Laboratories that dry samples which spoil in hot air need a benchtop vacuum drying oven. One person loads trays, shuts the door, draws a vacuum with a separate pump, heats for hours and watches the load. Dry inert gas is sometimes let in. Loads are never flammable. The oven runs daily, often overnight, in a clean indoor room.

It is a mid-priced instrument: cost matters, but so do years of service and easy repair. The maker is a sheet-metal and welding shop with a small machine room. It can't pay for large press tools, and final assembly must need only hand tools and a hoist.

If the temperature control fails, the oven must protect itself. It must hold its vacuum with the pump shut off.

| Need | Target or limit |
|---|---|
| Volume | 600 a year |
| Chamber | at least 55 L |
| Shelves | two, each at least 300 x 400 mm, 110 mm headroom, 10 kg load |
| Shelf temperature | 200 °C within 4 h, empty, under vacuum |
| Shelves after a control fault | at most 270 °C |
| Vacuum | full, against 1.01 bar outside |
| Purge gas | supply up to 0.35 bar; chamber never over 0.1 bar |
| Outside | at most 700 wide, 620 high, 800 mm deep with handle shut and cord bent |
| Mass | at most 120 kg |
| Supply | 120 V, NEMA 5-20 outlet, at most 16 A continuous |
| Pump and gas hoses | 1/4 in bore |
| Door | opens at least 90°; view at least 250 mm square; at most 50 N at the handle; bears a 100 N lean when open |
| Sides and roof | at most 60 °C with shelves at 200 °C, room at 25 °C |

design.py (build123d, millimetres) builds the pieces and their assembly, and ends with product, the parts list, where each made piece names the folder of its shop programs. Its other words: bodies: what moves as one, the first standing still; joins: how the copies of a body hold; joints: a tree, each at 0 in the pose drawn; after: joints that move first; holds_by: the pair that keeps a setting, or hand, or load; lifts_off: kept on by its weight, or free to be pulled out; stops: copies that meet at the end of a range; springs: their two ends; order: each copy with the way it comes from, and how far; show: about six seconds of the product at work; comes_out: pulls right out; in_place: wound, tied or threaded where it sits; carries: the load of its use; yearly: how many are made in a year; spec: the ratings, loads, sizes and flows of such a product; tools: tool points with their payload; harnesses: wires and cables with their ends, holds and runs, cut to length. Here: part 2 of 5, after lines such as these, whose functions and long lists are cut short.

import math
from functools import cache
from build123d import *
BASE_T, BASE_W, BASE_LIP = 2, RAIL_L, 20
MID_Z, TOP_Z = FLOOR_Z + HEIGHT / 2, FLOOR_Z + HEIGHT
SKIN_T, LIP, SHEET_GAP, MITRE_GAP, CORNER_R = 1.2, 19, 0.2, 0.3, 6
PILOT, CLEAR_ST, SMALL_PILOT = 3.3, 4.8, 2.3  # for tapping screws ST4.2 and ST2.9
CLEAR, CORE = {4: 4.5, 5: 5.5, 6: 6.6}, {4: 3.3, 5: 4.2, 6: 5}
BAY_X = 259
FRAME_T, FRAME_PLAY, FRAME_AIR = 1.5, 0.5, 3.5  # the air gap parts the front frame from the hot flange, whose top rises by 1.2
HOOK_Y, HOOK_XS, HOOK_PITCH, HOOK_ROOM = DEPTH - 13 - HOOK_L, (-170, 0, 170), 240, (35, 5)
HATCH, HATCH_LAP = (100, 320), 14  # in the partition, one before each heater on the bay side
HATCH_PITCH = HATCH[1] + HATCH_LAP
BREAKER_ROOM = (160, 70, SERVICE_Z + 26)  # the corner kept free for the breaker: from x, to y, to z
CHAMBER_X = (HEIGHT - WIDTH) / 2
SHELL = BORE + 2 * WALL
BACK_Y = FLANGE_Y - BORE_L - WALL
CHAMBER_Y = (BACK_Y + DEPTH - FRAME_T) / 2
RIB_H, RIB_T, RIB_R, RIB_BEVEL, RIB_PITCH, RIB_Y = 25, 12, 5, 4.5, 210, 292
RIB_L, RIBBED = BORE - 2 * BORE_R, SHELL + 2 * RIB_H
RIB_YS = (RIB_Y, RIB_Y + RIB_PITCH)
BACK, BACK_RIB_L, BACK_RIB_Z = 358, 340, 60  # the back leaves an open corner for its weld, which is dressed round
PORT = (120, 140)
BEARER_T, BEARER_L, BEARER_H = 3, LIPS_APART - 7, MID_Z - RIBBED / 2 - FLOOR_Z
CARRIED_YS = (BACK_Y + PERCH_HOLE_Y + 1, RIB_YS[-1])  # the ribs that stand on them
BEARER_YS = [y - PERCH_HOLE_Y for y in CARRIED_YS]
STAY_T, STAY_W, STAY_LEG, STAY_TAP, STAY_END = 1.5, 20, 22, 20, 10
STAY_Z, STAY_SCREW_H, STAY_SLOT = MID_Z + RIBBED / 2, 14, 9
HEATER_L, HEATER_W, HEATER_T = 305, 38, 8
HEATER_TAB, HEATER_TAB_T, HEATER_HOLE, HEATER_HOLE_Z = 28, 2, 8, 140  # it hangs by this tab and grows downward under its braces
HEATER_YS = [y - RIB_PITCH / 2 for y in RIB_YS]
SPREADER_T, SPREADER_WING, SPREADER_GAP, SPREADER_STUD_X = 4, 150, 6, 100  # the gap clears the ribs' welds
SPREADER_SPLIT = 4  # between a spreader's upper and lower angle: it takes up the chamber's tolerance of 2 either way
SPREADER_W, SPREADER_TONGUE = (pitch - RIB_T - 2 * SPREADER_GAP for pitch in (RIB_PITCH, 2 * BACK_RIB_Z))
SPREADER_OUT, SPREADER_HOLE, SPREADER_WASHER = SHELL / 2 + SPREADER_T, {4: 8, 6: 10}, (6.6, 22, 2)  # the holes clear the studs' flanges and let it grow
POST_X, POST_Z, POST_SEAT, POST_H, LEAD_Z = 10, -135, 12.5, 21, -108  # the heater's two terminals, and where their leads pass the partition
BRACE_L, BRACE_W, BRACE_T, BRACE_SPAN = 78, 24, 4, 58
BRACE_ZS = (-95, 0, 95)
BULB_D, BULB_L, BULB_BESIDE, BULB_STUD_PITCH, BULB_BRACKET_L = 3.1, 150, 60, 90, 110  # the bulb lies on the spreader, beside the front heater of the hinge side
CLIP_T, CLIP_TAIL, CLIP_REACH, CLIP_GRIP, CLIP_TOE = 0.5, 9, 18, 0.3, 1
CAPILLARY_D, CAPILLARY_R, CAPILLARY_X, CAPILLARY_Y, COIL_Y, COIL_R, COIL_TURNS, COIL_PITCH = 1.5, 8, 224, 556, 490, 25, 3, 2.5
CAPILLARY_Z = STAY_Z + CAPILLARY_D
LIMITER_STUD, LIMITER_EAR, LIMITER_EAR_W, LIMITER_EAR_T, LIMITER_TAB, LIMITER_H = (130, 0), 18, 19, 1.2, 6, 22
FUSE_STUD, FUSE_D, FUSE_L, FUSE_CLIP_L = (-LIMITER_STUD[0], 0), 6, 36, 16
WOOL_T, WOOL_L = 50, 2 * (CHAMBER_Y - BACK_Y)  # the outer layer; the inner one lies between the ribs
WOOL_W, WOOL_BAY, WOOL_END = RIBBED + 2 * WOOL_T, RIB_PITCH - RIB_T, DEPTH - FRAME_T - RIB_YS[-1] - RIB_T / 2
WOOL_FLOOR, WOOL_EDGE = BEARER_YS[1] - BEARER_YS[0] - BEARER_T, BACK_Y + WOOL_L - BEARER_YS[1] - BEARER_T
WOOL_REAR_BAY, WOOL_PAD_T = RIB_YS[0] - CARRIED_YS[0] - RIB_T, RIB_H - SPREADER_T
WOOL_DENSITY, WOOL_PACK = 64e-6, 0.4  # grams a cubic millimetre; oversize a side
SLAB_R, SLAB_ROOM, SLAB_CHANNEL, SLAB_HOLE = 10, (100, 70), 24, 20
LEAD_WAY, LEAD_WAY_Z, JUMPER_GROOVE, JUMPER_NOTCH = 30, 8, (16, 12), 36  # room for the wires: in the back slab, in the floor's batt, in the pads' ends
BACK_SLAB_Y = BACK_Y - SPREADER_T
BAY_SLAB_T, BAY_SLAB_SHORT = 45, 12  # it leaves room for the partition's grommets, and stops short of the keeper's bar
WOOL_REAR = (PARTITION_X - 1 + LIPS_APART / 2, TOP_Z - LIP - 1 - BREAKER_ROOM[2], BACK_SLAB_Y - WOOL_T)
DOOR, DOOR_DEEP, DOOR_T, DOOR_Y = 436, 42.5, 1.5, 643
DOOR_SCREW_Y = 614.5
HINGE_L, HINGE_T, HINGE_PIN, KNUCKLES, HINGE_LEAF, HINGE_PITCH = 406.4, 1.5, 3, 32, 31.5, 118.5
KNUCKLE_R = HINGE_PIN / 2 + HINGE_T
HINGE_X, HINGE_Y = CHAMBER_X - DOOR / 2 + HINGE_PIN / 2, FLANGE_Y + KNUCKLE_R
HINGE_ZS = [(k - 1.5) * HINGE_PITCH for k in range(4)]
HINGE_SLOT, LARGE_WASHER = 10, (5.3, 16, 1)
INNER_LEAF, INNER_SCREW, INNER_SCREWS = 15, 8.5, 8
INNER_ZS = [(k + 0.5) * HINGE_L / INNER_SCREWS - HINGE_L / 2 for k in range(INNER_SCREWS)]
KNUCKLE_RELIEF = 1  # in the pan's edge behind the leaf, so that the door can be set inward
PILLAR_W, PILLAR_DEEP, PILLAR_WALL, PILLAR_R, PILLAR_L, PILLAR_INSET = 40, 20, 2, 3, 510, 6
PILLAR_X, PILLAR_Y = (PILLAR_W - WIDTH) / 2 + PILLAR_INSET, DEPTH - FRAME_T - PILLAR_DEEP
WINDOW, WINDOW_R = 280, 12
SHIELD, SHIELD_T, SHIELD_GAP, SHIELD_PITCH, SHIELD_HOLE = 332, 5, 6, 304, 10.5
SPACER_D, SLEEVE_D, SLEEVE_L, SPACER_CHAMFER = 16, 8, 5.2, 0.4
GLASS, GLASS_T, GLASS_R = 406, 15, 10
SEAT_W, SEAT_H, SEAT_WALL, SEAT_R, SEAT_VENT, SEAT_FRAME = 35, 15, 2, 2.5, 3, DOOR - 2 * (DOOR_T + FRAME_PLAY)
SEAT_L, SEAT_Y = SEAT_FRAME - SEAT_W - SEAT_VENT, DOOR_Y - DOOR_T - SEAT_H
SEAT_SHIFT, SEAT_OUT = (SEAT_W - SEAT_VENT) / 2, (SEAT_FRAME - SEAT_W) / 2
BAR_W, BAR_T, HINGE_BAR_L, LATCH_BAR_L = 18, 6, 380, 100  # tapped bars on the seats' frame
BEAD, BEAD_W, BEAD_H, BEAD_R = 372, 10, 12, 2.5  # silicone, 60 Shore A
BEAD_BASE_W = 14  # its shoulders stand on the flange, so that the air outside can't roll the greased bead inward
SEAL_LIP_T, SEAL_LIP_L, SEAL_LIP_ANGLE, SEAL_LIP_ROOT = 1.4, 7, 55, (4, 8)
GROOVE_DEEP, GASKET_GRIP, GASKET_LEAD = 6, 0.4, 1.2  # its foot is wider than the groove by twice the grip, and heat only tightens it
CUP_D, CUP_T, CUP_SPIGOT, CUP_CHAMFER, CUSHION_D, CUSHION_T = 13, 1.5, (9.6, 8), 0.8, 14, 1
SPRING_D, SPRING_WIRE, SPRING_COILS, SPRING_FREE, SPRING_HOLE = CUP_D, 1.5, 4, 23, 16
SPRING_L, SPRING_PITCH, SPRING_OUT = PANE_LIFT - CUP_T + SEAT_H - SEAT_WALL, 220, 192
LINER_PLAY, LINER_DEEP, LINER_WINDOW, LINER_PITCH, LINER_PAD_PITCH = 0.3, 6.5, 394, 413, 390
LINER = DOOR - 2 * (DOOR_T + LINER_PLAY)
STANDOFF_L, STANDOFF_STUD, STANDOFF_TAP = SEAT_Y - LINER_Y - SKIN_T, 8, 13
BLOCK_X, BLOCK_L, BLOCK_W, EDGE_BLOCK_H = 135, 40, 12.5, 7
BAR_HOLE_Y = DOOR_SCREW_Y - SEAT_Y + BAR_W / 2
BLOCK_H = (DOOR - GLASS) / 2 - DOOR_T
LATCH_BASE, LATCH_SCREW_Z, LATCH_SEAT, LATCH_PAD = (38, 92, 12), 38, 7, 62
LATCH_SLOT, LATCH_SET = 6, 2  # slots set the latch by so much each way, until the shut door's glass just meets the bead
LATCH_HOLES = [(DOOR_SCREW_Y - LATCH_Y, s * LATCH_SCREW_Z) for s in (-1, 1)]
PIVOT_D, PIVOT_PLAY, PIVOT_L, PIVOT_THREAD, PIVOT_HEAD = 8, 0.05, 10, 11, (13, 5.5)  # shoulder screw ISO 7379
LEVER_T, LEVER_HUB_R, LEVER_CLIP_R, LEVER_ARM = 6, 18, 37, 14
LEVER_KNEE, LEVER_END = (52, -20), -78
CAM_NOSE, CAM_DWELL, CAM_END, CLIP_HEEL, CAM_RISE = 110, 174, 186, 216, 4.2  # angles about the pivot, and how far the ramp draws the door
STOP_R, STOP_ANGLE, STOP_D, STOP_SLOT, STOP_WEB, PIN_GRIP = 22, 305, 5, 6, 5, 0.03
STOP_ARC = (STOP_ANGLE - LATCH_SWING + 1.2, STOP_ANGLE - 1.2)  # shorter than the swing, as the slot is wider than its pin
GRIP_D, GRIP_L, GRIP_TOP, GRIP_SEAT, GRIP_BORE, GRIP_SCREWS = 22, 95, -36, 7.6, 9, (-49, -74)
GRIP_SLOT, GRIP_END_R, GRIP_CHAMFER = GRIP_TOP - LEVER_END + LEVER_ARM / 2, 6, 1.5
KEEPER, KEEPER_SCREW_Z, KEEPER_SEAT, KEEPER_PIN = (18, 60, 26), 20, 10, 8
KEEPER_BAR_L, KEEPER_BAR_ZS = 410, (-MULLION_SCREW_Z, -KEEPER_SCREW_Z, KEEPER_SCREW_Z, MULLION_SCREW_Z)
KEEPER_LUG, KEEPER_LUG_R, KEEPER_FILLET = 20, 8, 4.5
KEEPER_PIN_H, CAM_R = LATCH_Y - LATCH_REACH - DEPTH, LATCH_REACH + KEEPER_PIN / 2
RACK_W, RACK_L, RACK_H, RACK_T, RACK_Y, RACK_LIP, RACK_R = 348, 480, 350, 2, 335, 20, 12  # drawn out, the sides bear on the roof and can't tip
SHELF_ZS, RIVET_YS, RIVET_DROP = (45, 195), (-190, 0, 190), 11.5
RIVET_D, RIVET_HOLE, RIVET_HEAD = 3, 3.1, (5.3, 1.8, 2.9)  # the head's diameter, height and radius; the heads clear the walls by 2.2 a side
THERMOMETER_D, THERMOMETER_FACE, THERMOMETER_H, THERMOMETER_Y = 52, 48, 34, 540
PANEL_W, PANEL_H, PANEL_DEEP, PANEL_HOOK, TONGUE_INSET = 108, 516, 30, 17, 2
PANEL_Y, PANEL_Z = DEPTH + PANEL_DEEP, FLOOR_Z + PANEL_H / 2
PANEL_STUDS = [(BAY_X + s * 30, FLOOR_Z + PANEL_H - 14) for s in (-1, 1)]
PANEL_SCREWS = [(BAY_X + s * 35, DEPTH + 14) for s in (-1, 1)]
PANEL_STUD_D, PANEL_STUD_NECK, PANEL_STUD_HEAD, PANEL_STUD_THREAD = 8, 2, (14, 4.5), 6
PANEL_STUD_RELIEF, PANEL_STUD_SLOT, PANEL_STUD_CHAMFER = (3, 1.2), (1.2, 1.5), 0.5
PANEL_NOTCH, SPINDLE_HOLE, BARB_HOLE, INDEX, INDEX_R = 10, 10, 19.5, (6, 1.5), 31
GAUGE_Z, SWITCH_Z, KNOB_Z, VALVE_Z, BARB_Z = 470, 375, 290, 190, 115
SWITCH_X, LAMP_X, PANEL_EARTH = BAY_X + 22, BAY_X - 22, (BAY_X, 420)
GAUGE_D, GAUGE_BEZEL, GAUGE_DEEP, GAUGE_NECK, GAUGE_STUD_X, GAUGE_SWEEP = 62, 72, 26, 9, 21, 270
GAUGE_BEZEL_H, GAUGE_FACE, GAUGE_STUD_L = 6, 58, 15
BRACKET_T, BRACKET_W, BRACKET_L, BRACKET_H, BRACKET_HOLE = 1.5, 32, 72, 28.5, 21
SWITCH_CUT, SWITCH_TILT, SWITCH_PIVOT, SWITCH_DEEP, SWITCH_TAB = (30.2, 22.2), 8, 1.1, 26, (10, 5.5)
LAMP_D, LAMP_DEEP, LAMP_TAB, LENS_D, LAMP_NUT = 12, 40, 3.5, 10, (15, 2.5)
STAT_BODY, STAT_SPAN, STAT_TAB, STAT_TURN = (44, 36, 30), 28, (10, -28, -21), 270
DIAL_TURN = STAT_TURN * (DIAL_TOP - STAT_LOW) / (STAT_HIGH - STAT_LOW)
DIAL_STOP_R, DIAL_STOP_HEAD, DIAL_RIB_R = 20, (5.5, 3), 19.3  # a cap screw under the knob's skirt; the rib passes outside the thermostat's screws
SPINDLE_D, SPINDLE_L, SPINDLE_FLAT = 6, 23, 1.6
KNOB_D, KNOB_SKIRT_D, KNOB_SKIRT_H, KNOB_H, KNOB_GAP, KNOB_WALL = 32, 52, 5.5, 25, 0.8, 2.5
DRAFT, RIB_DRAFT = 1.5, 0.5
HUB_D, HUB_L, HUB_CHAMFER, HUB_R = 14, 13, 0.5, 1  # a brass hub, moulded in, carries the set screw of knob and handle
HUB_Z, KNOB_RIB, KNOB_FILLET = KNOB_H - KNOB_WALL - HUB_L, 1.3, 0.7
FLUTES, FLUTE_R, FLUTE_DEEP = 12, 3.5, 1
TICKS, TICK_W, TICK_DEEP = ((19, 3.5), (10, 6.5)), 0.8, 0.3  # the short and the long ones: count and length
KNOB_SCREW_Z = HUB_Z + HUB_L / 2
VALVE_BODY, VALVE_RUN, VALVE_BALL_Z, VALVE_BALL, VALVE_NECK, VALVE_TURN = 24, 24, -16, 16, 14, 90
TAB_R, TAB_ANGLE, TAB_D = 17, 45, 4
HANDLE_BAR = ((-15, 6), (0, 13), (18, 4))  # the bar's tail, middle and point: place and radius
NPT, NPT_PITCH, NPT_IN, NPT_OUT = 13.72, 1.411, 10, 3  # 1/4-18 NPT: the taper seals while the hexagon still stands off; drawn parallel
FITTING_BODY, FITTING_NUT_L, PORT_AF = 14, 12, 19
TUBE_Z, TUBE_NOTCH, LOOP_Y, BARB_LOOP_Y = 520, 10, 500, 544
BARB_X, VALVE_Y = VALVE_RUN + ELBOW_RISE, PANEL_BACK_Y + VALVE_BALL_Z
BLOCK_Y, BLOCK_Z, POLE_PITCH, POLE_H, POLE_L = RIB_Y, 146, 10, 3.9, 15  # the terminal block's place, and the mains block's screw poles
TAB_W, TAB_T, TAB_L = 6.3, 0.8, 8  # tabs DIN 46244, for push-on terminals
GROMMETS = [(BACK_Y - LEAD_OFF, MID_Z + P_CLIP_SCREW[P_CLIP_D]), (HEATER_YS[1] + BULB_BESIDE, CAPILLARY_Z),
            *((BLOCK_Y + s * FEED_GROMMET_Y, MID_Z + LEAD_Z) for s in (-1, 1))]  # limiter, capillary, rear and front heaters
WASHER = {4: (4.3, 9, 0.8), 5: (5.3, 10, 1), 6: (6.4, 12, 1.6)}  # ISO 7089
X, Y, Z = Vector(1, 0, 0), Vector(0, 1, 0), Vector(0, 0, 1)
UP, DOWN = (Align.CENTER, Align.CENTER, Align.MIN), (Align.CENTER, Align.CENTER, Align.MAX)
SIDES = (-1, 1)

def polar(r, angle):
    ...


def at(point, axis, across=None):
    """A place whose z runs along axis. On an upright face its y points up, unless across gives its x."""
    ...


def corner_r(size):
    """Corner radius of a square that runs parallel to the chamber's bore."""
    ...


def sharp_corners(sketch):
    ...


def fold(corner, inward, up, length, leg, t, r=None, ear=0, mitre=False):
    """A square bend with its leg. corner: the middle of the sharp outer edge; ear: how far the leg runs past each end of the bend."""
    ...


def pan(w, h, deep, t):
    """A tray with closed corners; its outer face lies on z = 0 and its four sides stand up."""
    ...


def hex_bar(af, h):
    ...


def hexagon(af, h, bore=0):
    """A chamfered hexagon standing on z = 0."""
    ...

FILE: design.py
def make_stay():
    """Steadies the chamber's top against the partition; thin, so that it passes little heat."""
    with BuildPart() as stay:
        with BuildSketch() as strap:
            with Locations((-2 * STAY_T, 0)):
                Rectangle(WOOL_T + STAY_TAP + STAY_END - 2 * STAY_T, STAY_W, align=(Align.MAX, Align.CENTER))
            fillet(strap.vertices().group_by(Axis.X)[0], CORNER_R)
            with Locations((-WOOL_T - STAY_TAP, 0)):
                SlotOverall(STAY_SLOT, CLEAR[5], rotation=90, mode=Mode.SUBTRACT)
        extrude(amount=STAY_T)
        add(fold((0, 0, 0), -X, Z, STAY_W, STAY_LEG, STAY_T))
        with Locations(at((0, 0, STAY_SCREW_H), X)):
            Hole(PILOT / 2)
    return stay.part


# ================================================================ heating and insulation
def spreader(rear):
    """An angle of soft sheet round one corner of the chamber, whose axis is z; its heater lies on z = 0, and it ends at z = rear. It is pushed into its corner
    and its nuts draw it onto both walls, whatever the chamber's size. Two lie under each heater, parted where no heat crosses."""
    t, length, middle = SPREADER_T, rear + SPREADER_W / 2, (rear - SPREADER_W / 2) / 2
    with BuildPart() as angle:
        with Locations((SPREADER_OUT, SPREADER_SPLIT / 2, rear)):
            Box(t, (SHELL - SPREADER_SPLIT) / 2 - t, length, align=(Align.MAX, Align.MIN, Align.MAX))
        add(fold((SPREADER_OUT, SPREADER_OUT, middle), -Y, -X, length, SPREADER_WING, t))
        with BuildSketch(Plane.YZ.offset(SPREADER_OUT)):
            with Locations(*[(z, s * BRACE_SPAN / 2) for z in BRACE_ZS[1:] for s in SIDES], (HEATER_HOLE_Z, 0)):
                Circle(SPREADER_HOLE[6] / 2)
        extrude(amount=-t, mode=Mode.SUBTRACT)
        with BuildSketch(Plane.XZ):  # an open slot, as it slides on from the side
            SlotCenterToCenter(2 * SPREADER_STUD_X, SPREADER_HOLE[6])
        extrude(amount=-SPREADER_OUT, mode=Mode.SUBTRACT)
    return angle.part


def make_front_spreader():
    with BuildPart() as plate:
        add(spreader(SPREADER_W / 2))
        with Locations(*[at((SPREADER_OUT, BULB_STUD_PITCH / 2, s * (BULB_BESIDE + CLIP_REACH)), X) for s in SIDES]):
            Hole(SPREADER_HOLE[4] / 2)
    return plate.part


def make_rear_spreader():
    t, rear, back = SPREADER_T, HEATER_YS[0] - CARRIED_YS[0] - RIB_T / 2 - SPREADER_GAP, HEATER_YS[0] - BACK_Y + SPREADER_T
    wide, middle = (SPREADER_TONGUE - SPREADER_SPLIT) / 2, (SPREADER_TONGUE + SPREADER_SPLIT) / 4
    with BuildPart() as plate:
        add(spreader(rear))
        with Locations((SPREADER_OUT - t / 2, middle, rear)):  # a tongue runs round the corner, between the back's ribs
            Box(t, wide, back - 2 * t - rear, align=UP)
        add(fold((SPREADER_OUT, middle, back), -Z, -X, wide, SPREADER_WING, t))
        with BuildSketch(Plane.XY.offset(back)):
            SlotCenterToCenter(2 * LIMITER_STUD[0], SPREADER_HOLE[4])
        extrude(amount=-t, mode=Mode.SUBTRACT)
    return plate.part


def make_mirrored_rear_spreader():
    with BuildPart() as plate:
        mirror(make_rear_spreader(), about=Plane.XZ)
    return plate.part


def make_heater():
    with BuildPart() as heater:
        Box(HEATER_W, HEATER_L, HEATER_T, align=UP)
        fillet(heater.edges().filter_by(Axis.Y).group_by(Axis.Z)[-1], 2)
        with Locations((0, (HEATER_L - HEATER_TAB) / 2, HEATER_TAB_T)):
            Box(HEATER_W, HEATER_TAB, HEATER_T, align=UP, mode=Mode.SUBTRACT)
        with Locations((0, HEATER_HOLE_Z)):
            Hole(HEATER_HOLE / 2)
        with Locations((0, POST_Z, HEATER_T)), GridLocations(2 * POST_X, 0, 2, 1):
            Cylinder(6, 1.5, align=UP)  # ceramic bush
            add(hex_bar(HEX[4][0], POST_SEAT - HEATER_T))
            Cylinder(4 / 2, POST_H - HEATER_T, align=UP)  # M4
            with Locations((0, 0, POST_SEAT - HEATER_T)):
                Cylinder(WASHER[4][1] / 2, WASHER[4][2], align=DOWN)
    return heater.part


def make_heater_brace():
    """Disc springs press it down evenly, hot or cold, and let the heater grow under it."""
    with BuildPart() as brace:
        with BuildSketch():
            RectangleRounded(BRACE_L, BRACE_W, 3)
            with GridLocations(BRACE_SPAN, 0, 2, 1):
                Circle(CLEAR[6] / 2, mode=Mode.SUBTRACT)
        extrude(amount=BRACE_T)
    return brace.part


def saddle(d, length, hole_ys):
    """A strip with holes on x = 0 and a vee, which is laid over a round body; its nuts then spring it down, and press the body onto the spreader."""
    foot = CLIP_T / 2
    ridge = d / 2 + (d / 2 + foot) * math.sqrt(2) - CLIP_GRIP
    with BuildPart() as clip:
        with BuildSketch(Plane.XZ):
            with BuildLine():
                FilletPolyline((-CLIP_TAIL, foot), (CLIP_REACH - ridge + foot, foot), (CLIP_REACH, ridge), (CLIP_REACH + ridge - CLIP_TOE, CLIP_TOE), radius=2 * CLIP_T + foot)
            trace(line_width=CLIP_T)
        extrude(amount=length / 2, both=True)
        with Locations(*[(0, y) for y in hole_ys]):
            Hole(CLEAR[4] / 2)
    return clip.part


def make_bulb_bracket():
    return saddle(BULB_D, BULB_BRACKET_L, [s * BULB_STUD_PITCH / 2 for s in SIDES])


def make_fuse_clip():
    return saddle(FUSE_D, FUSE_CLIP_L, [0])


def capsule(d, length):
    with BuildPart() as body:
        Cylinder(d / 2, length)
        chamfer(body.edges().filter_by(GeomType.CIRCLE), d / 5)
    return body.part


def make_thermostat_sensor():
    """The thermostat's bulb, and its capillary: over the chamber, through the bay and into the thermostat's back. The spare length hangs in a coil."""
    root, (bay, front, high) = (place - BULB.position for place in (point(THERMOSTAT, 0, 0, -STAT_BODY[2]), Vector(CAPILLARY_X, CAPILLARY_Y, CAPILLARY_Z)))
    coil, wound = Vector(bay, COIL_Y - BULB.position.Y, high), COIL_TURNS * COIL_PITCH
    with BuildPart() as sensor:
        with BuildLine(mode=Mode.PRIVATE) as turn:
            Helix(COIL_PITCH, COIL_PITCH, COIL_R, lefthand=True)
        with BuildLine() as path:
            FilletPolyline(root, (root.X, front, root.Z), (bay, front, root.Z), (bay, front, high), coil, radius=CAPILLARY_R)
            for k in range(COIL_TURNS):
                add(at(coil - Z * COIL_R - X * k * COIL_PITCH, -X, Z) * turn.edge())
            FilletPolyline(coil - X * wound, (bay - wound, 0, high), (0, 0, high), (0, 0, 0), radius=CAPILLARY_R)
        with BuildSketch(Plane(root, z_dir=-Y)):
            Circle(CAPILLARY_D / 2)
        sweep(path=path.wire())
        add(capsule(BULB_D, BULB_L))
    return sensor.part


def make_thermal_fuse():
    return capsule(FUSE_D, FUSE_L)


def make_limiter():
    with BuildPart() as limiter:
        with BuildSketch():
            with Locations((0, -LIMITER_EAR / 2)):
                SlotCenterToCenter(LIMITER_EAR, LIMITER_EAR_W, rotation=90)
            with Locations((0, -LIMITER_EAR)):
                Circle(CLEAR[4] / 2, mode=Mode.SUBTRACT)
        extrude(amount=LIMITER_EAR_T)
        Cylinder(8, 13, align=UP)
        fillet(limiter.edges().sort_by(Axis.Z)[-1], 0.5)
        with GridLocations(0, 2 * LIMITER_TAB, 1, 2):
            Box(TAB_W, TAB_T, LIMITER_H, align=UP)
    return limiter.part


def batt(w, length, t):
    with BuildPart() as wool:
        Box(w, length, t, align=UP)
    return wool.part


def notched_batt(w, length, t):
    """Its front corner is cut out for the hinge pillar."""
    with BuildPart() as wool:
        add(batt(w, length, t))
        with Locations((PILLAR_X + PILLAR_W / 2 - CHAMBER_X, length / 2)):
            Box(2 * PILLAR_W, PILLAR_DEEP, t, align=(Align.MAX, Align.MAX, Align.MIN), mode=Mode.SUBTRACT)
    return wool.part

def make_wool_end_strip():
    return batt(RIBBED, WOOL_END, RIB_H)


def make_wool_side_strip():
    return batt(SHELL, WOOL_END, RIB_H)


def notched_pad(length, heater_y):
    """Its ends are notched where the heaters' jumpers pass under the chamber."""
    with BuildPart() as wool:
        add(batt(RIBBED, length, WOOL_PAD_T))
        with Locations((0, heater_y)), GridLocations(RIBBED, 0, 2, 1):
            Box(2 * RIB_H, JUMPER_NOTCH, WOOL_PAD_T, align=UP, mode=Mode.SUBTRACT)
    return wool.part


def make_wool_pad():
    return notched_pad(WOOL_BAY, 0)


def make_wool_short_pad():
    return notched_pad(WOOL_REAR_BAY, HEATER_YS[0] - (CARRIED_YS[0] + RIB_YS[0]) / 2)


def make_wool_top():
    return notched_batt(WOOL_W + 2 * WOOL_PACK, WOOL_L, WOOL_T)


def make_wool_floor():
    """The heaters' jumpers lie in its two grooves, with the pads between them and the chamber."""
    with BuildPart() as wool:
        add(batt(WOOL_W, WOOL_FLOOR, BEARER_H))
        with Locations(*[(0, y - BEARER_YS[1] + WOOL_FLOOR / 2, BEARER_H) for y in HEATER_YS]):
            Box(WOOL_W, *JUMPER_GROOVE, align=DOWN, mode=Mode.SUBTRACT)
    return wool.part


def make_wool_floor_edge():
    return notched_batt(WOOL_W, WOOL_EDGE, BEARER_H)


def make_wool_rear():  # comes away with the rear panel, which lays limiter, fuse and elbow open
    return batt(*WOOL_REAR)


# Where the wool must stand upright by itself, over the heaters and on the back, it is half-stiff slab. That still gives by some millimetres under a hand.
def slab(outline, t):
    with BuildPart() as wool:
        extrude(outline, amount=t)
    return wool.part


def make_outer_slab():
    (wide, deep), length = HOOK_ROOM, PILLAR_Y - BACK_SLAB_Y
    with BuildPart() as wool:
        add(batt(RIBBED, length, WOOL_T))
        with Locations((0, 0, WOOL_T)), GridLocations(HOOK_PITCH, 0, 2, 1):
            Box(wide, length, deep, align=DOWN, mode=Mode.SUBTRACT)  # ways for the housing's clips
    return wool.part


def make_bay_slab():
    with BuildSketch() as outline:
        with Locations((-BAY_SLAB_SHORT / 2, 0)):
            Rectangle(WOOL_L - BAY_SLAB_SHORT, RIBBED)
        with Locations(*[(y - CHAMBER_Y, 0) for y in HEATER_YS]):
            RectangleRounded(*HATCH, SLAB_R, mode=Mode.SUBTRACT)
            SlotCenterToCenter(HATCH_PITCH, SLAB_R, rotation=90, mode=Mode.SUBTRACT)  # clears the covers' screws
        with Locations(*[(y - CHAMBER_Y, z - MID_Z) for y, z in GROMMETS[2:]]):
            Circle(SLAB_HOLE / 2, mode=Mode.SUBTRACT)  # for the heaters' leads
    return slab(outline.sketch, BAY_SLAB_T)


def make_hatch_slab():  # comes away with its cover
    with BuildSketch() as outline:
        RectangleRounded(*HATCH, SLAB_R)
    return slab(outline.sketch, WOOL_T)


def make_back_slab():
    (room_x, _, room_z), tube_z = BREAKER_ROOM, TUBE_Z - MID_Z
    with BuildSketch() as outline:
        Rectangle(WOOL_W, WOOL_W)
        with Locations((room_x - CHAMBER_X, room_z - MID_Z)):
            RectangleRounded(WOOL_W, WOOL_W, SLAB_R, align=(Align.MIN, Align.MAX), mode=Mode.SUBTRACT)
        with Locations((0, -WOOL_W / 2)):  # passes over the base's lip
            Rectangle(WOOL_W, 2 * (BASE_LIP - BASE_T), mode=Mode.SUBTRACT)
        with Locations(*[(-WOOL_W / 2, s * HOOK_PITCH / 2) for s in SIDES], (WOOL_W / 2, BLOCK_Z - MID_Z)):  # ways for the housing's clips and the mains bracket's nuts
            Rectangle(2 * HOOK_ROOM[1], HOOK_ROOM[0], mode=Mode.SUBTRACT)
        with Locations(*[(x - CHAMBER_X, WOOL_W / 2) for x in HOOK_XS]):
            Rectangle(HOOK_ROOM[0], 2 * HOOK_ROOM[1], mode=Mode.SUBTRACT)
        with GridLocations(0, 2 * BACK_RIB_Z, 1, 2):  # it hangs on the back ribs
            SlotCenterToCenter(BACK_RIB_L, RIB_T, mode=Mode.SUBTRACT)
        with Locations(LIMITER_STUD, FUSE_STUD):
            RectangleRounded(*SLAB_ROOM, SLAB_R, mode=Mode.SUBTRACT)
        with Locations((FUSE_STUD[0], LEAD_WAY_Z)):  # the way for the leads
            Rectangle(WOOL_W, LEAD_WAY, align=(Align.MIN, Align.CENTER), mode=Mode.SUBTRACT)
        for a, b in ((PORT, (PORT[0], tube_z)), ((PORT[0], tube_z), (WOOL_W, tube_z))):  # and for the tube
            SlotCenterPoint((Vector(a) + Vector(b)) / 2, b, SLAB_CHANNEL, mode=Mode.SUBTRACT)
    return slab(outline.sketch, WOOL_T)


# ================================================================ door
def door_edge_screws():
    """Places on the door's edges, about its middle and each looking outward: for the hinge, and for the latch."""
    return [at((-DOOR / 2, 0, z), -X) for z in HINGE_ZS], [at((DOOR / 2, 0, s * LATCH_SCREW_Z), X) for s in SIDES]


def make_door_pan():
    with BuildPart() as door:
        add(pan(DOOR, DOOR, DOOR_DEEP, DOOR_T))  # its corners keep their bend reliefs
        with BuildSketch():
            RectangleRounded(WINDOW, WINDOW, WINDOW_R)
            with GridLocations(SHIELD_PITCH, SHIELD_PITCH, 2, 2):
                Circle(CLINCH[5][0] / 2)
        extrude(amount=DOOR_T, mode=Mode.SUBTRACT)
        with Locations(Location((0, 0, DOOR_Y - DOOR_SCREW_Y), (-90, 0, 0))), Locations(*sum(door_edge_screws(), [])):
            Hole(CLEAR[5] / 2, 2 * DOOR_T)
        with Locations((-DOOR / 2, 0, DOOR_DEEP)):
            Box(2 * DOOR_T, HINGE_L, KNUCKLE_RELIEF, align=DOWN, mode=Mode.SUBTRACT)
    return door.part


def make_door_liner():  # keeps the pane in the open door; its screws are long enough to take up the springs before it seats
    with BuildPart() as liner:
        add(pan(LINER, LINER, LINER_DEEP, SKIN_T))
        with BuildSketch():
            RectangleRounded(LINER_WINDOW, LINER_WINDOW, corner_r(LINER_WINDOW))
            with GridLocations(LINER_PITCH, LINER_PITCH, 2, 2):
                Circle(CLEAR[4] / 2)
        extrude(amount=SKIN_T, mode=Mode.SUBTRACT)
    return liner.part


def make_liner_standoff():
    with BuildPart() as standoff:
        add(hexagon(HEX[4][0], STANDOFF_L))
        Cylinder(4 / 2, STANDOFF_STUD, align=DOWN)  # M4
        with Locations((0, 0, STANDOFF_L)):
            Hole(4 / 2, STANDOFF_TAP)
    return standoff.part


def make_glass_seat():  # four close into the door's frame, each with one end open
    with BuildPart() as seat:
        with BuildSketch(Plane.YZ):
            RectangleRounded(SEAT_W, SEAT_H, SEAT_R)
            RectangleRounded(SEAT_W - 2 * SEAT_WALL, SEAT_H - 2 * SEAT_WALL, SEAT_R - SEAT_WALL, mode=Mode.SUBTRACT)
        extrude(amount=SEAT_L / 2, both=True)
        with Locations((-SEAT_SHIFT, SPRING_OUT - SEAT_OUT, SEAT_H / 2)), GridLocations(SPRING_PITCH, 0, 2, 1):
            Hole(SPRING_HOLE / 2, 2 * SEAT_WALL)  # takes a spring, which stands on the far wall, and its cup as the pane lifts
        with Locations((LINER_PITCH / 2 - SEAT_SHIFT, LINER_PITCH / 2 - SEAT_OUT, SEAT_H / 2)):
            Hole(4 / 2, 2 * SEAT_WALL)  # tapped M4 for the liner's standoff
    return seat.part


def tapped_bar(length, screws):
    """Lies behind a sheet, stiffens it, and takes the screws that pass through it."""
    with BuildPart() as bar:
        Box(length, BAR_W, BAR_T, align=UP)
        with Locations(*[(x, BAR_HOLE_Y) for x in screws]):
            Hole(5 / 2)  # tapped M5
    return bar.part


def make_hinge_bar():
    return tapped_bar(HINGE_BAR_L, HINGE_ZS)


def make_latch_bar():
    return tapped_bar(LATCH_BAR_L, [s * LATCH_SCREW_Z for s in SIDES])


def make_keeper_bar():  # spreads the latch's pull over most of the height of front frame and partition
    return tapped_bar(KEEPER_BAR_L, KEEPER_BAR_ZS)


def make_glass_spring():  # a coil spring, drawn as the room it takes when fitted
    with BuildPart() as spring:
        Cylinder(SPRING_D / 2, SPRING_L, align=UP)
        Hole(SPRING_D / 2 - SPRING_WIRE)
    return spring.part


def make_spring_cup():
    spigot_d, spigot_l = CUP_SPIGOT
    with BuildPart() as cup:
        Cylinder(CUP_D / 2, CUP_T, align=UP)
        Cylinder(spigot_d / 2, CUP_T + spigot_l, align=UP)
        chamfer(cup.edges().sort_by(Axis.Z)[-1], CUP_CHAMFER)
    return cup.part


def make_glass_cushion():  # keeps the metal of cups, liner and seats off the glass
    with BuildPart() as cushion:
        Cylinder(CUSHION_D / 2, CUSHION_T, align=UP)
    return cushion.part


def make_setting_block():  # carries the glass's weight
    with BuildPart() as block:
        Box(BLOCK_L, BLOCK_W, BLOCK_H, align=UP)
    return block.part


def make_edge_block():  # centres the glass between hinge bar and latch bar
    with BuildPart() as block:
        Box(BLOCK_L, BLOCK_W, EDGE_BLOCK_H, align=UP)
    return block.part


def make_door_glass():
    with BuildPart() as glass:
        with BuildSketch():
            RectangleRounded(GLASS, GLASS, GLASS_R)
        extrude(amount=GLASS_T)
    return glass.part


def make_door_gasket():
    """Its foot is pressed into the flange's groove, and pulls out by hand. The lip is drawn free; it leans outward, so that the air outside presses it onto the glass."""
    with BuildPart() as gasket:
        with BuildSketch(mode=Mode.PRIVATE) as course:
            RectangleRounded(BEAD, BEAD, corner_r(BEAD))
        with BuildSketch(Plane((BEAD / 2, 0, 0), x_dir=X, z_dir=-Y)) as section:
            Polygon((-BEAD_BASE_W / 2, 0), (BEAD_BASE_W / 2, 0), (BEAD_W / 2, BEAD_H), (-BEAD_W / 2, BEAD_H), align=None)
            fillet(section.vertices().group_by(Axis.Y)[-1], BEAD_R)
            with Locations(Location(SEAL_LIP_ROOT, SEAL_LIP_ANGLE)):
                SlotCenterToCenter(2 * SEAL_LIP_L, SEAL_LIP_T)
            Rectangle(BEAD_W + 2 * GASKET_GRIP, GROOVE_DEEP, align=(Align.CENTER, Align.MAX))
            fillet(section.vertices().group_by(Axis.Y)[0], GASKET_LEAD)
        sweep(path=course.wire())
    return gasket.part


def make_shield():
    with BuildPart() as shield:
        with BuildSketch():
            RectangleRounded(SHIELD, SHIELD, WINDOW_R)
            with GridLocations(SHIELD_PITCH, SHIELD_PITCH, 2, 2):
                Circle(SHIELD_HOLE / 2, mode=Mode.SUBTRACT)  # wide, as the sheet grows with heat
        extrude(amount=SHIELD_T)
    return shield.part


def make_shield_spacer():  # its sleeve takes the screw's force, so the shield lies unstressed
    with BuildPart() as spacer:
        Cylinder(SPACER_D / 2, SHIELD_GAP, align=UP)
        chamfer(spacer.edges().filter_by(GeomType.CIRCLE), SPACER_CHAMFER)
        Cylinder(SLEEVE_D / 2, SHIELD_GAP + SLEEVE_L, align=UP)
        Hole(CLEAR[5] / 2)
    return spacer.part


def hinge_leaf(along, back, width, first):
    """A leaf that runs from the pin toward along, its outer face toward back, with every second knuckle."""
    step = HINGE_L / KNUCKLES
    with BuildPart() as leaf:
        Cylinder(KNUCKLE_R, HINGE_L)
        with Locations(at(along * width / 2 + back * KNUCKLE_R, back, along)):
            Box(width, HINGE_L, HINGE_T, align=DOWN)
        with Locations(*[(0, 0, (k + 0.5) * step - HINGE_L / 2) for k in range(first, KNUCKLES, 2)]):
            Box(2 * KNUCKLE_R + 0.6, 2 * KNUCKLE_R + 0.6, step + 0.2, mode=Mode.SUBTRACT)
    return leaf.part


def make_hinge_door_leaf():
    with BuildPart() as leaf:
        add(hinge_leaf(Y, -X, HINGE_LEAF, 1))
        Hole(HINGE_PIN / 2 + 0.03)
        with BuildSketch(Plane.YZ), Locations(*[(DOOR_SCREW_Y - HINGE_Y, z) for z in HINGE_ZS]):
            SlotOverall(HINGE_SLOT, CLEAR[5])  # these slots set the gasket's squeeze
        extrude(amount=-KNUCKLE_R, mode=Mode.SUBTRACT)
    return leaf.part


def make_hinge_oven_leaf():
    with BuildPart() as leaf:
        add(hinge_leaf(X, -Y, INNER_LEAF, 0))
        Cylinder(HINGE_PIN / 2, HINGE_L)
        with BuildSketch(Plane.XZ), Locations(*[(INNER_SCREW, z) for z in INNER_ZS]):
            SlotOverall(HINGE_SLOT - 2, CLEAR[5], rotation=90)  # these set the door's height
        extrude(amount=KNUCKLE_R, mode=Mode.SUBTRACT)
    return leaf.part


# ================================================================ latch
def make_latch_base():
    w, h, t = LATCH_BASE
    with BuildPart() as base:
        with BuildSketch():
            RectangleRounded(w, h, CORNER_R)
            with Locations(*LATCH_HOLES):
                SlotCenterToCenter(2 * LATCH_SET, LATCH_SLOT, mode=Mode.SUBTRACT)
        extrude(amount=LATCH_SEAT)
        Box(w, LATCH_PAD, t, align=UP)
        with Locations((0, 0, t)):
            Hole(6 / 2)  # tapped M6 for the pivot, which goes in with thread lock
            with Locations(polar(STOP_R, STOP_ANGLE)):
                Hole((STOP_D - PIN_GRIP) / 2)  # reamed undersize
    return base.part


def lever_cam():
    """The ramp draws the door home, at an even 8 degrees, which the pane's springs can't drive back; the keeper's pin then rests on a flank that runs true with the pivot."""
    with BuildLine() as cam:
        CenterArc(polar((CAM_R + LEVER_HUB_R) / 2, CAM_END), (CAM_R - LEVER_HUB_R) / 2, CAM_END - 180, -180)
        flank = CenterArc((0, 0), CAM_R, CAM_END, CAM_DWELL - CAM_END)
        ThreePointArc(flank @ 1, polar(CAM_R + CAM_RISE / 2, (CAM_DWELL + CAM_NOSE) / 2), polar(CAM_R + CAM_RISE, CAM_NOSE))
    return cam.line


def lever_outline():
    web = STOP_R + STOP_SLOT / 2 + STOP_WEB  # from the clip's heel to the arm, round the stop slot
    heel, arm = CLIP_HEEL + math.degrees(math.acos(web / LEVER_CLIP_R)), math.degrees(math.atan2(*LEVER_KNEE[::-1])) % 360
    with BuildSketch() as outline:
        with BuildLine():
            add(lever_cam())
            Line(polar(CAM_R + CAM_RISE, CAM_NOSE), polar(LEVER_CLIP_R, CAM_NOSE))
            CenterArc((0, 0), LEVER_CLIP_R, CAM_NOSE, CLIP_HEEL - CAM_NOSE)
            Line(polar(LEVER_CLIP_R, CLIP_HEEL), polar(web, heel))
            CenterArc((0, 0), web, heel, arm - heel)
            Polyline(polar(web, arm), (0, -LEVER_ARM / 2), polar(LEVER_HUB_R, CAM_END))
        make_face()
        fillet(outline.vertices().sort_by(Axis.Y)[-2:], 2)
        fillet(outline.vertices().sort_by_distance(polar(LEVER_CLIP_R, CLIP_HEEL))[0], 8)
        Circle(LEVER_HUB_R)
        SlotCenterPoint(Vector(LEVER_KNEE) / 2, LEVER_KNEE, LEVER_ARM)
        SlotCenterPoint((LEVER_KNEE[0], (LEVER_KNEE[1] + LEVER_END) / 2), LEVER_KNEE, LEVER_ARM)
        fillet(sharp_corners(outline), 6)
    return outline.sketch


def make_latch_lever():
    with BuildPart() as lever:
        extrude(lever_outline(), amount=LEVER_T)
        with BuildSketch():
            with BuildLine(mode=Mode.PRIVATE) as travel:
                CenterArc((0, 0), STOP_R, STOP_ARC[0], STOP_ARC[1] - STOP_ARC[0])
            SlotArc(travel.edge(), STOP_SLOT)
        extrude(amount=LEVER_T, mode=Mode.SUBTRACT)
        Hole(PIVOT_D / 2)  # reamed H7
        with Locations(*[(LEVER_KNEE[0], v) for v in GRIP_SCREWS]):
            Hole(4 / 2)  # tapped M4
    return lever.part


def make_latch_grip():
    with BuildPart() as grip:
        Cylinder(GRIP_D / 2, GRIP_L, align=UP)
        fillet(grip.edges().sort_by(Axis.Z)[-1], GRIP_END_R)
        chamfer(grip.edges().sort_by(Axis.Z)[0], GRIP_CHAMFER)
        with BuildSketch(Plane.YZ):  # takes the lever's tang
            SlotCenterToCenter(2 * GRIP_SLOT, LEVER_T + 0.1, rotation=90)
        extrude(amount=GRIP_D / 2, both=True, mode=Mode.SUBTRACT)
        with Locations(*[at((0, 0, GRIP_TOP - v), Y) for v in GRIP_SCREWS]):
            Cylinder(CLEAR[4] / 2, GRIP_D, align=UP, mode=Mode.SUBTRACT)
            with Locations((0, 0, GRIP_SEAT)):
                Cylinder(GRIP_BORE / 2, GRIP_D, align=UP, mode=Mode.SUBTRACT)
    return grip.part


def make_keeper():
    w, h, t = KEEPER
    with BuildPart() as keeper:
        with BuildSketch(Plane.YZ) as side:
            Rectangle(h, KEEPER_SEAT, align=(Align.CENTER, Align.MIN))
            Rectangle(KEEPER_LUG, t, align=(Align.CENTER, Align.MIN))
            fillet(side.vertices().group_by(Axis.Y)[-1], KEEPER_LUG_R)
            fillet([v for v in side.vertices() if abs(v.Y - KEEPER_SEAT) < 0.01], KEEPER_FILLET)
            with Locations((0, KEEPER_PIN_H)):
                Circle((KEEPER_PIN - PIN_GRIP) / 2, mode=Mode.SUBTRACT)  # reamed undersize
        extrude(amount=w / 2, both=True)
        with GridLocations(0, 2 * KEEPER_SCREW_Z, 1, 2):
            Hole(CLEAR[5] / 2)
    return keeper.part


# ================================================================ shelves and thermometer
def make_rack_side():
    """Its runner ends where the chamber's round corner begins, which centres the rack; a narrow chamber only lifts it a little."""
    with BuildPart() as side:
        with BuildSketch(Plane.YZ) as plate:
            with Locations((0, 2 * RACK_T)):
                Rectangle(RACK_L, RACK_H - 2 * RACK_T, align=(Align.CENTER, Align.MIN))
            fillet(plate.vertices().group_by(Axis.Y)[-1], RACK_R)
            with Locations(*[(y, z - RIVET_DROP) for y in RIVET_YS for z in SHELF_ZS]):
                Circle(RIVET_HOLE / 2, mode=Mode.SUBTRACT)
        extrude(amount=-RACK_T)
        add(fold((0, 0, 0), Z, -X, RACK_L, RACK_LIP, RACK_T))
    return side.part


def make_shelf():
    with BuildPart() as shelf:
        add(pan(RACK_W - 2 * RACK_T, RACK_L, RACK_LIP, RACK_T))
        with BuildSketch(Plane.YZ), Locations(*[(y, RIVET_DROP) for y in RIVET_YS]):
            Circle(RIVET_HOLE / 2)
        extrude(amount=RACK_W, both=True, mode=Mode.SUBTRACT)
    return shelf.part


def make_thermometer():
    with BuildPart() as case:
        with BuildSketch():
            RectangleRounded(THERMOMETER_D, 40, 4)
        extrude(amount=1.5)
        Box(20, 6, 10, align=UP)
        with Locations(at((0, 0, THERMOMETER_H), Y)):
            Cylinder(THERMOMETER_D / 2, 12)
            with Locations((0, 0, 3)):
                Cylinder(THERMOMETER_FACE / 2, 3, align=UP, mode=Mode.SUBTRACT)
    return case.part


def make_dial(d):
    with BuildPart() as dial:
        with BuildSketch():
            Circle(d / 2)
            Circle(1.05, mode=Mode.SUBTRACT)
            with PolarLocations(d * 0.43, 31, -45, GAUGE_SWEEP, endpoint=True):
                Rectangle(d * 0.05, 0.4, mode=Mode.SUBTRACT)
            with PolarLocations(d * 0.41, 7, -45, GAUGE_SWEEP, endpoint=True):
                Rectangle(d * 0.1, 0.8, mode=Mode.SUBTRACT)
        extrude(amount=0.5)
    return dial.part


def make_pointer(d):
    with BuildPart() as pointer:
        with BuildSketch(Plane.XY.offset(0.7)):
            Circle(d * 0.05)
            Polygon((-d * 0.14, -1.5), (d * 0.39, -0.25), (d * 0.39, 0.25), (-d * 0.14, 1.5), align=None)
        extrude(amount=0.5)
        Cylinder(1, 1, align=UP)
    return pointer.part


# ================================================================ control panel
def make_control_panel():
    t, bend = SKIN_T, 2 * SKIN_T
    w, h = PANEL_W - 2 * bend, PANEL_H - 2 * bend
    tab_x, tab_z = polar(TAB_R, 180 - TAB_ANGLE)
    with BuildPart() as panel:
        Box(w, h, t, align=UP)
        for s in SIDES:
            add(fold((s * PANEL_W / 2, 0, 0), X * -s, Z, h, PANEL_DEEP, t, ear=bend - 2 * SHEET_GAP))
        add(fold((0, -PANEL_H / 2, 0), Y, Z, w, PANEL_DEEP, t, ear=t - SHEET_GAP))
        add(fold((0, PANEL_H / 2, 0), -Y, Z, w, PANEL_DEEP - bend, t, ear=t - SHEET_GAP))
        add(fold((0, PANEL_H / 2, PANEL_DEEP), -Z, -Y, w, PANEL_HOOK, t))
        with BuildSketch(Plane.XY.offset(PANEL_DEEP)), Locations(*[(x - BAY_X, z - PANEL_Z - PANEL_NOTCH / 2) for x, z in PANEL_STUDS]):
            SlotCenterToCenter(PANEL_NOTCH, PANEL_STUD_D + 2 * FRAME_PLAY, rotation=90)  # notches that sit on the studs
        extrude(amount=-t, mode=Mode.SUBTRACT)
        with BuildSketch(Plane.XZ.offset(PANEL_H / 2)), Locations(*[(x - BAY_X, PANEL_Y - y) for x, y in PANEL_SCREWS]):
            Circle(PILOT / 2)
        extrude(amount=-t, mode=Mode.SUBTRACT)
        with BuildSketch(), Locations((-BAY_X, -PANEL_Z)):
            for place, d in (((BAY_X, GAUGE_Z), GAUGE_D + 1), ((LAMP_X, SWITCH_Z), LAMP_D + 0.2), ((BAY_X, KNOB_Z), SPINDLE_HOLE),
                             ((BAY_X, VALVE_Z), VALVE_NECK + 0.3), ((BAY_X + tab_x, VALVE_Z + tab_z), TAB_D + 0.3), ((BAY_X, KNOB_Z - DIAL_STOP_R), CLINCH[3][0])):
                with Locations(place):
                    Circle(d / 2)
            with Locations((SWITCH_X, SWITCH_Z)):
                Rectangle(*SWITCH_CUT, rotation=90)
            with Locations((BAY_X, KNOB_Z)), GridLocations(STAT_SPAN, 0, 2, 1):
                Circle(CLEAR[4] / 2)
            with Locations((BAY_X, KNOB_Z + INDEX_R)):
                SlotOverall(*INDEX, rotation=90)  # the dial's index
            with Locations((BAY_X, VALVE_Z)), PolarLocations(INDEX_R, 3, 0, 2 * VALVE_TURN, endpoint=True):
                SlotOverall(*INDEX)  # evacuate, shut, vent
            with Locations((BAY_X, BARB_Z)), GridLocations(2 * BARB_X, 0, 2, 1):
                Circle(BARB_HOLE / 2)
        extrude(amount=t, mode=Mode.SUBTRACT)
    return panel.part


def make_panel_stud():
    (head_d, head_h), (relief_d, relief_w) = PANEL_STUD_HEAD, PANEL_STUD_RELIEF
    with BuildPart() as stud:
        Cylinder(PANEL_STUD_D / 2, PANEL_STUD_NECK, align=UP)
        Cylinder(relief_d / 2, relief_w, align=DOWN)
        with Locations((0, 0, -relief_w)):
            Cylinder(4 / 2, PANEL_STUD_THREAD - relief_w, align=DOWN)  # M4
        with Locations((0, 0, PANEL_STUD_NECK)):
            Cylinder(head_d / 2, head_h, align=UP)
        chamfer([stud.edges().sort_by(Axis.Z)[k] for k in (0, -1)], PANEL_STUD_CHAMFER)
        with Locations((0, 0, PANEL_STUD_NECK + head_h)):
            Box(2 * head_d, *PANEL_STUD_SLOT, align=DOWN, mode=Mode.SUBTRACT)
    return stud.part


def make_gauge_case():
    with BuildPart() as case:
        Cylinder(GAUGE_D / 2, GAUGE_DEEP, align=DOWN)
        Cylinder(GAUGE_BEZEL / 2, GAUGE_BEZEL_H, align=UP)
        fillet([case.edges().sort_by(Axis.Z)[k] for k in (0, -1)], 3)
        Cylinder(GAUGE_FACE / 2, GAUGE_BEZEL_H, align=UP, mode=Mode.SUBTRACT)
        with Locations((0, 0, -GAUGE_DEEP)), GridLocations(2 * GAUGE_STUD_X, 0, 2, 1):
            Cylinder(4 / 2, GAUGE_STUD_L, align=DOWN)  # M4
    return case.part

def make_gauge_stem():
    with BuildPart() as stem:
        with Locations((0, 0, NPT_OUT)):
            Box(FITTING_BODY, FITTING_BODY, GAUGE_NECK - NPT_OUT, align=UP)
            Cylinder(NPT / 2, NPT_IN + NPT_OUT, align=DOWN)  # 1/4-18 NPT
        Cylinder(1.25, NPT_IN, align=DOWN, mode=Mode.SUBTRACT)
    return stem.part


def make_gauge_window():
    with BuildPart() as window:
        Cylinder(GAUGE_FACE / 2, 2, align=UP)
    return window.part


def make_gauge_bracket():
    with BuildPart() as bracket:
        Box(BRACKET_L - 4 * BRACKET_T, BRACKET_W, BRACKET_T, align=UP)
        for s in SIDES:
            add(fold((s * BRACKET_L / 2, 0, 0), X * -s, Z, BRACKET_W, BRACKET_H, BRACKET_T))
        Hole(BRACKET_HOLE / 2)
        with GridLocations(2 * GAUGE_STUD_X, 0, 2, 1):
            Hole(CLEAR[4] / 2)
    return bracket.part


def make_power_switch():
    cut_l, cut_w = SWITCH_CUT
    with BuildPart() as housing:
        with BuildSketch():
            RectangleRounded(32, 25, 1)
        extrude(amount=2 * SWITCH_PIVOT)
        chamfer(housing.edges().group_by(Axis.Z)[-1], 0.5)
        Box(cut_l - 0.3, cut_w - 0.3, 17, align=DOWN)
        with BuildSketch(Plane.XZ):  # snap wedges
            Polygon((cut_l / 2 - 0.2, -11), (cut_l / 2 + 0.5, -SKIN_T - 1), (cut_l / 2 + 0.5, -SKIN_T), (cut_l / 2 - 0.2, -SKIN_T), align=None)
            mirror(about=Plane.YZ)
        extrude(amount=5, both=True)
        with Locations((0, 0, -5.7)):
            Box(cut_l - 2.3, cut_w - 1.7, 10, align=UP, mode=Mode.SUBTRACT)
        with Locations(at((0, 0, SWITCH_PIVOT), Y)):
            Cylinder(0.65, cut_w - 0.8, mode=Mode.SUBTRACT)
        with Locations(*[(x, s * SWITCH_TAB[1], -SWITCH_DEEP) for x in (0, SWITCH_TAB[0]) for s in SIDES]):
            Box(TAB_T, TAB_W, 10, align=UP)
    return housing.part


def make_switch_rocker():
    r = SWITCH_CUT[0] / 2 - 1.3
    end = 1.4 + r * math.tan(math.radians(SWITCH_TILT))
    with BuildPart() as rocker:
        with BuildSketch(Plane.XZ):
            Circle(r)
            Polygon((0, 1.4), (-r, end), (-r, -2), (r, -2), (r, end), align=None, mode=Mode.INTERSECT)
        extrude(amount=SWITCH_CUT[1] / 2 - 1, both=True)
        Cylinder(0.6, SWITCH_CUT[1] - 0.9, rotation=(90, 0, 0))
    return rocker.part


def make_pilot_lamp():
    with BuildPart() as lamp:
        Cylinder(7.5, 2, align=UP)
        chamfer(lamp.edges().sort_by(Axis.Z)[-1], 0.7)
        Cylinder(LAMP_D / 2, LAMP_DEEP - 8, align=DOWN)  # M12 x 1
        Cylinder(LENS_D / 2, 2, align=UP, mode=Mode.SUBTRACT)
        with Locations((0, 0, -LAMP_DEEP)), GridLocations(0, 2 * LAMP_TAB, 1, 2):
            Box(TAB_W, TAB_T, TAB_L, align=UP)
    return lamp.part


def make_lamp_lens():
    with BuildPart() as lens:
        Cylinder(LENS_D / 2, 5, align=UP)
        fillet(lens.edges().sort_by(Axis.Z)[-1], 2.5)
    return lens.part


def make_lamp_nut():
    return hexagon(*LAMP_NUT, LAMP_D)


def make_thermostat_plate():
    with BuildPart() as plate:
        with BuildSketch():
            RectangleRounded(STAT_BODY[0], 24, 2)
            Circle(SPINDLE_D / 2 + 0.05, mode=Mode.SUBTRACT)
            with GridLocations(STAT_SPAN, 0, 2, 1):
                Circle(4 / 2, mode=Mode.SUBTRACT)  # M4
        extrude(amount=-2)
    return plate.part


def make_thermostat():
    w, h, deep = STAT_BODY
    tab_x, tab_y, tab_z = STAT_TAB
    with BuildPart() as body:
        with BuildSketch(Plane.XY.offset(-2)):
            RectangleRounded(w, h, 3)
        extrude(amount=2 - deep)
        with Locations((0, -h / 2, tab_z)), GridLocations(2 * tab_x, 0, 2, 1):
            Box(11, 5, 6)
            Box(TAB_W, -2 * tab_y - h, TAB_T)
        with Locations((0, 0, -2)):
            Hole(SPINDLE_D / 2 + 0.05, 2)
            with GridLocations(STAT_SPAN, 0, 2, 1):
                Hole(2.2, 5)
    return body.part


def spindle(root):
    """A control shaft from z = root to its tip, with a flat toward +x for a set screw."""
    with BuildPart() as shaft:
        with Locations((0, 0, root)):
            Cylinder(SPINDLE_D / 2 - 0.02, SPINDLE_L - root, align=UP)
        chamfer(shaft.edges().sort_by(Axis.Z)[-1], 0.5)
        with Locations((SPINDLE_FLAT, 0, SPINDLE_L)):
            Box(SPINDLE_D, SPINDLE_D, 12, align=(Align.MIN, Align.CENTER, Align.MAX), mode=Mode.SUBTRACT)
    return shaft.part


def make_thermostat_spindle():
    return spindle(-4)


def drafted(d, h, angle=DRAFT):
    """A round body on z = 0 that narrows upward by the mould's draft."""
    with BuildPart() as body:
        Cone(d / 2, d / 2 - h * math.tan(math.radians(angle)), h, align=UP)
    return body.part


def level_edges(body, z):
    return body.edges().filter_by(Plane.XY).filter_by_position(Axis.Z, z - 0.01, z + 0.01)


def hub_boss():
    """Hangs from a knob's roof and holds the hub. Its wall is thin, so that the roof doesn't sink."""
    with BuildPart() as boss:
        with Locations(at((0, 0, HUB_Z + HUB_L), -Z)):
            add(drafted(HUB_D + 2 * KNOB_RIB, HUB_L - HUB_CHAMFER, RIB_DRAFT))
    return boss.part


def hub_room():
    """What the hub takes of a knob, and the way in for its set screw."""
    with BuildPart() as room:
        with Locations((0, 0, HUB_Z)):
            Cylinder(HUB_D / 2, HUB_L, align=UP)
        fillet(room.edges().sort_by(Axis.Z)[-1], HUB_R)
        with Locations(at((0, 0, KNOB_SCREW_Z), X)):
            Cylinder(CLEAR[4] / 2, KNOB_D, align=UP)
    return room.part


def make_dial_knob():
    rib_angle = DIAL_TURN - 90 + math.degrees(math.asin((DIAL_STOP_HEAD[0] + KNOB_RIB) / 2 / DIAL_STOP_R))
    with BuildPart() as knob:
        with BuildSketch() as grip:
            Circle((KNOB_D + FLUTE_DEEP) / 2)
            with PolarLocations((KNOB_D - FLUTE_DEEP) / 2 + FLUTE_R, FLUTES):
                Circle(FLUTE_R, mode=Mode.SUBTRACT)
            fillet(grip.vertices(), 2.5)
        extrude(amount=KNOB_H)
        draft(knob.faces().filter_by(GeomType.CYLINDER), Plane.XY, DRAFT)
        fillet(knob.edges().group_by(Axis.Z)[-1], 1.5)
        add(drafted(KNOB_SKIRT_D, KNOB_SKIRT_H))
        fillet(level_edges(knob, KNOB_SKIRT_H).sort_by(SortBy.LENGTH)[:-1], 1.2)
        for d, h in ((KNOB_SKIRT_D, KNOB_SKIRT_H), (KNOB_D, KNOB_H)):  # the skirt covers the thermostat's screws
            add(drafted(d - 2 * KNOB_WALL, h - KNOB_WALL), mode=Mode.SUBTRACT)
        add(hub_boss())
        fillet([edge for h in (KNOB_SKIRT_H, KNOB_H) for edge in level_edges(knob, h - KNOB_WALL)], KNOB_FILLET)
        with BuildSketch(), PolarLocations(DIAL_RIB_R + KNOB_WALL, 1, rib_angle):  # the rib that meets the dial's stop
            SlotCenterToCenter(2 * KNOB_WALL, KNOB_RIB)
        extrude(amount=KNOB_SKIRT_H - KNOB_WALL)
        add(hub_room(), mode=Mode.SUBTRACT)
        with BuildSketch(Plane.XY.offset(KNOB_SKIRT_H)):  # the scale
            for count, length in TICKS:
                with PolarLocations(KNOB_SKIRT_D / 2 - 1, count, 90, DIAL_TURN, endpoint=True):
                    Rectangle(length, TICK_W, align=(Align.MAX, Align.CENTER))
        extrude(amount=-TICK_DEEP, mode=Mode.SUBTRACT)
    return knob.part


def handle_bar(inset):
    """The pointer bar in plan: three circles and their tangents."""
    with BuildSketch() as bar:
        for y, r in HANDLE_BAR:
            with Locations((0, y)):
                Circle(r - inset)
        for (y0, r0), (y1, r1) in zip(HANDLE_BAR, HANDLE_BAR[1:]):
            lean = math.degrees(math.asin((r0 - r1) / (y1 - y0)))
            (xa, ya), (xb, yb) = polar(r0 - inset, lean), polar(r1 - inset, lean)
            Polygon((xa, y0 + ya), (xb, y1 + yb), (-xb, y1 + yb), (-xa, y0 + ya), align=None)
    return bar.sketch
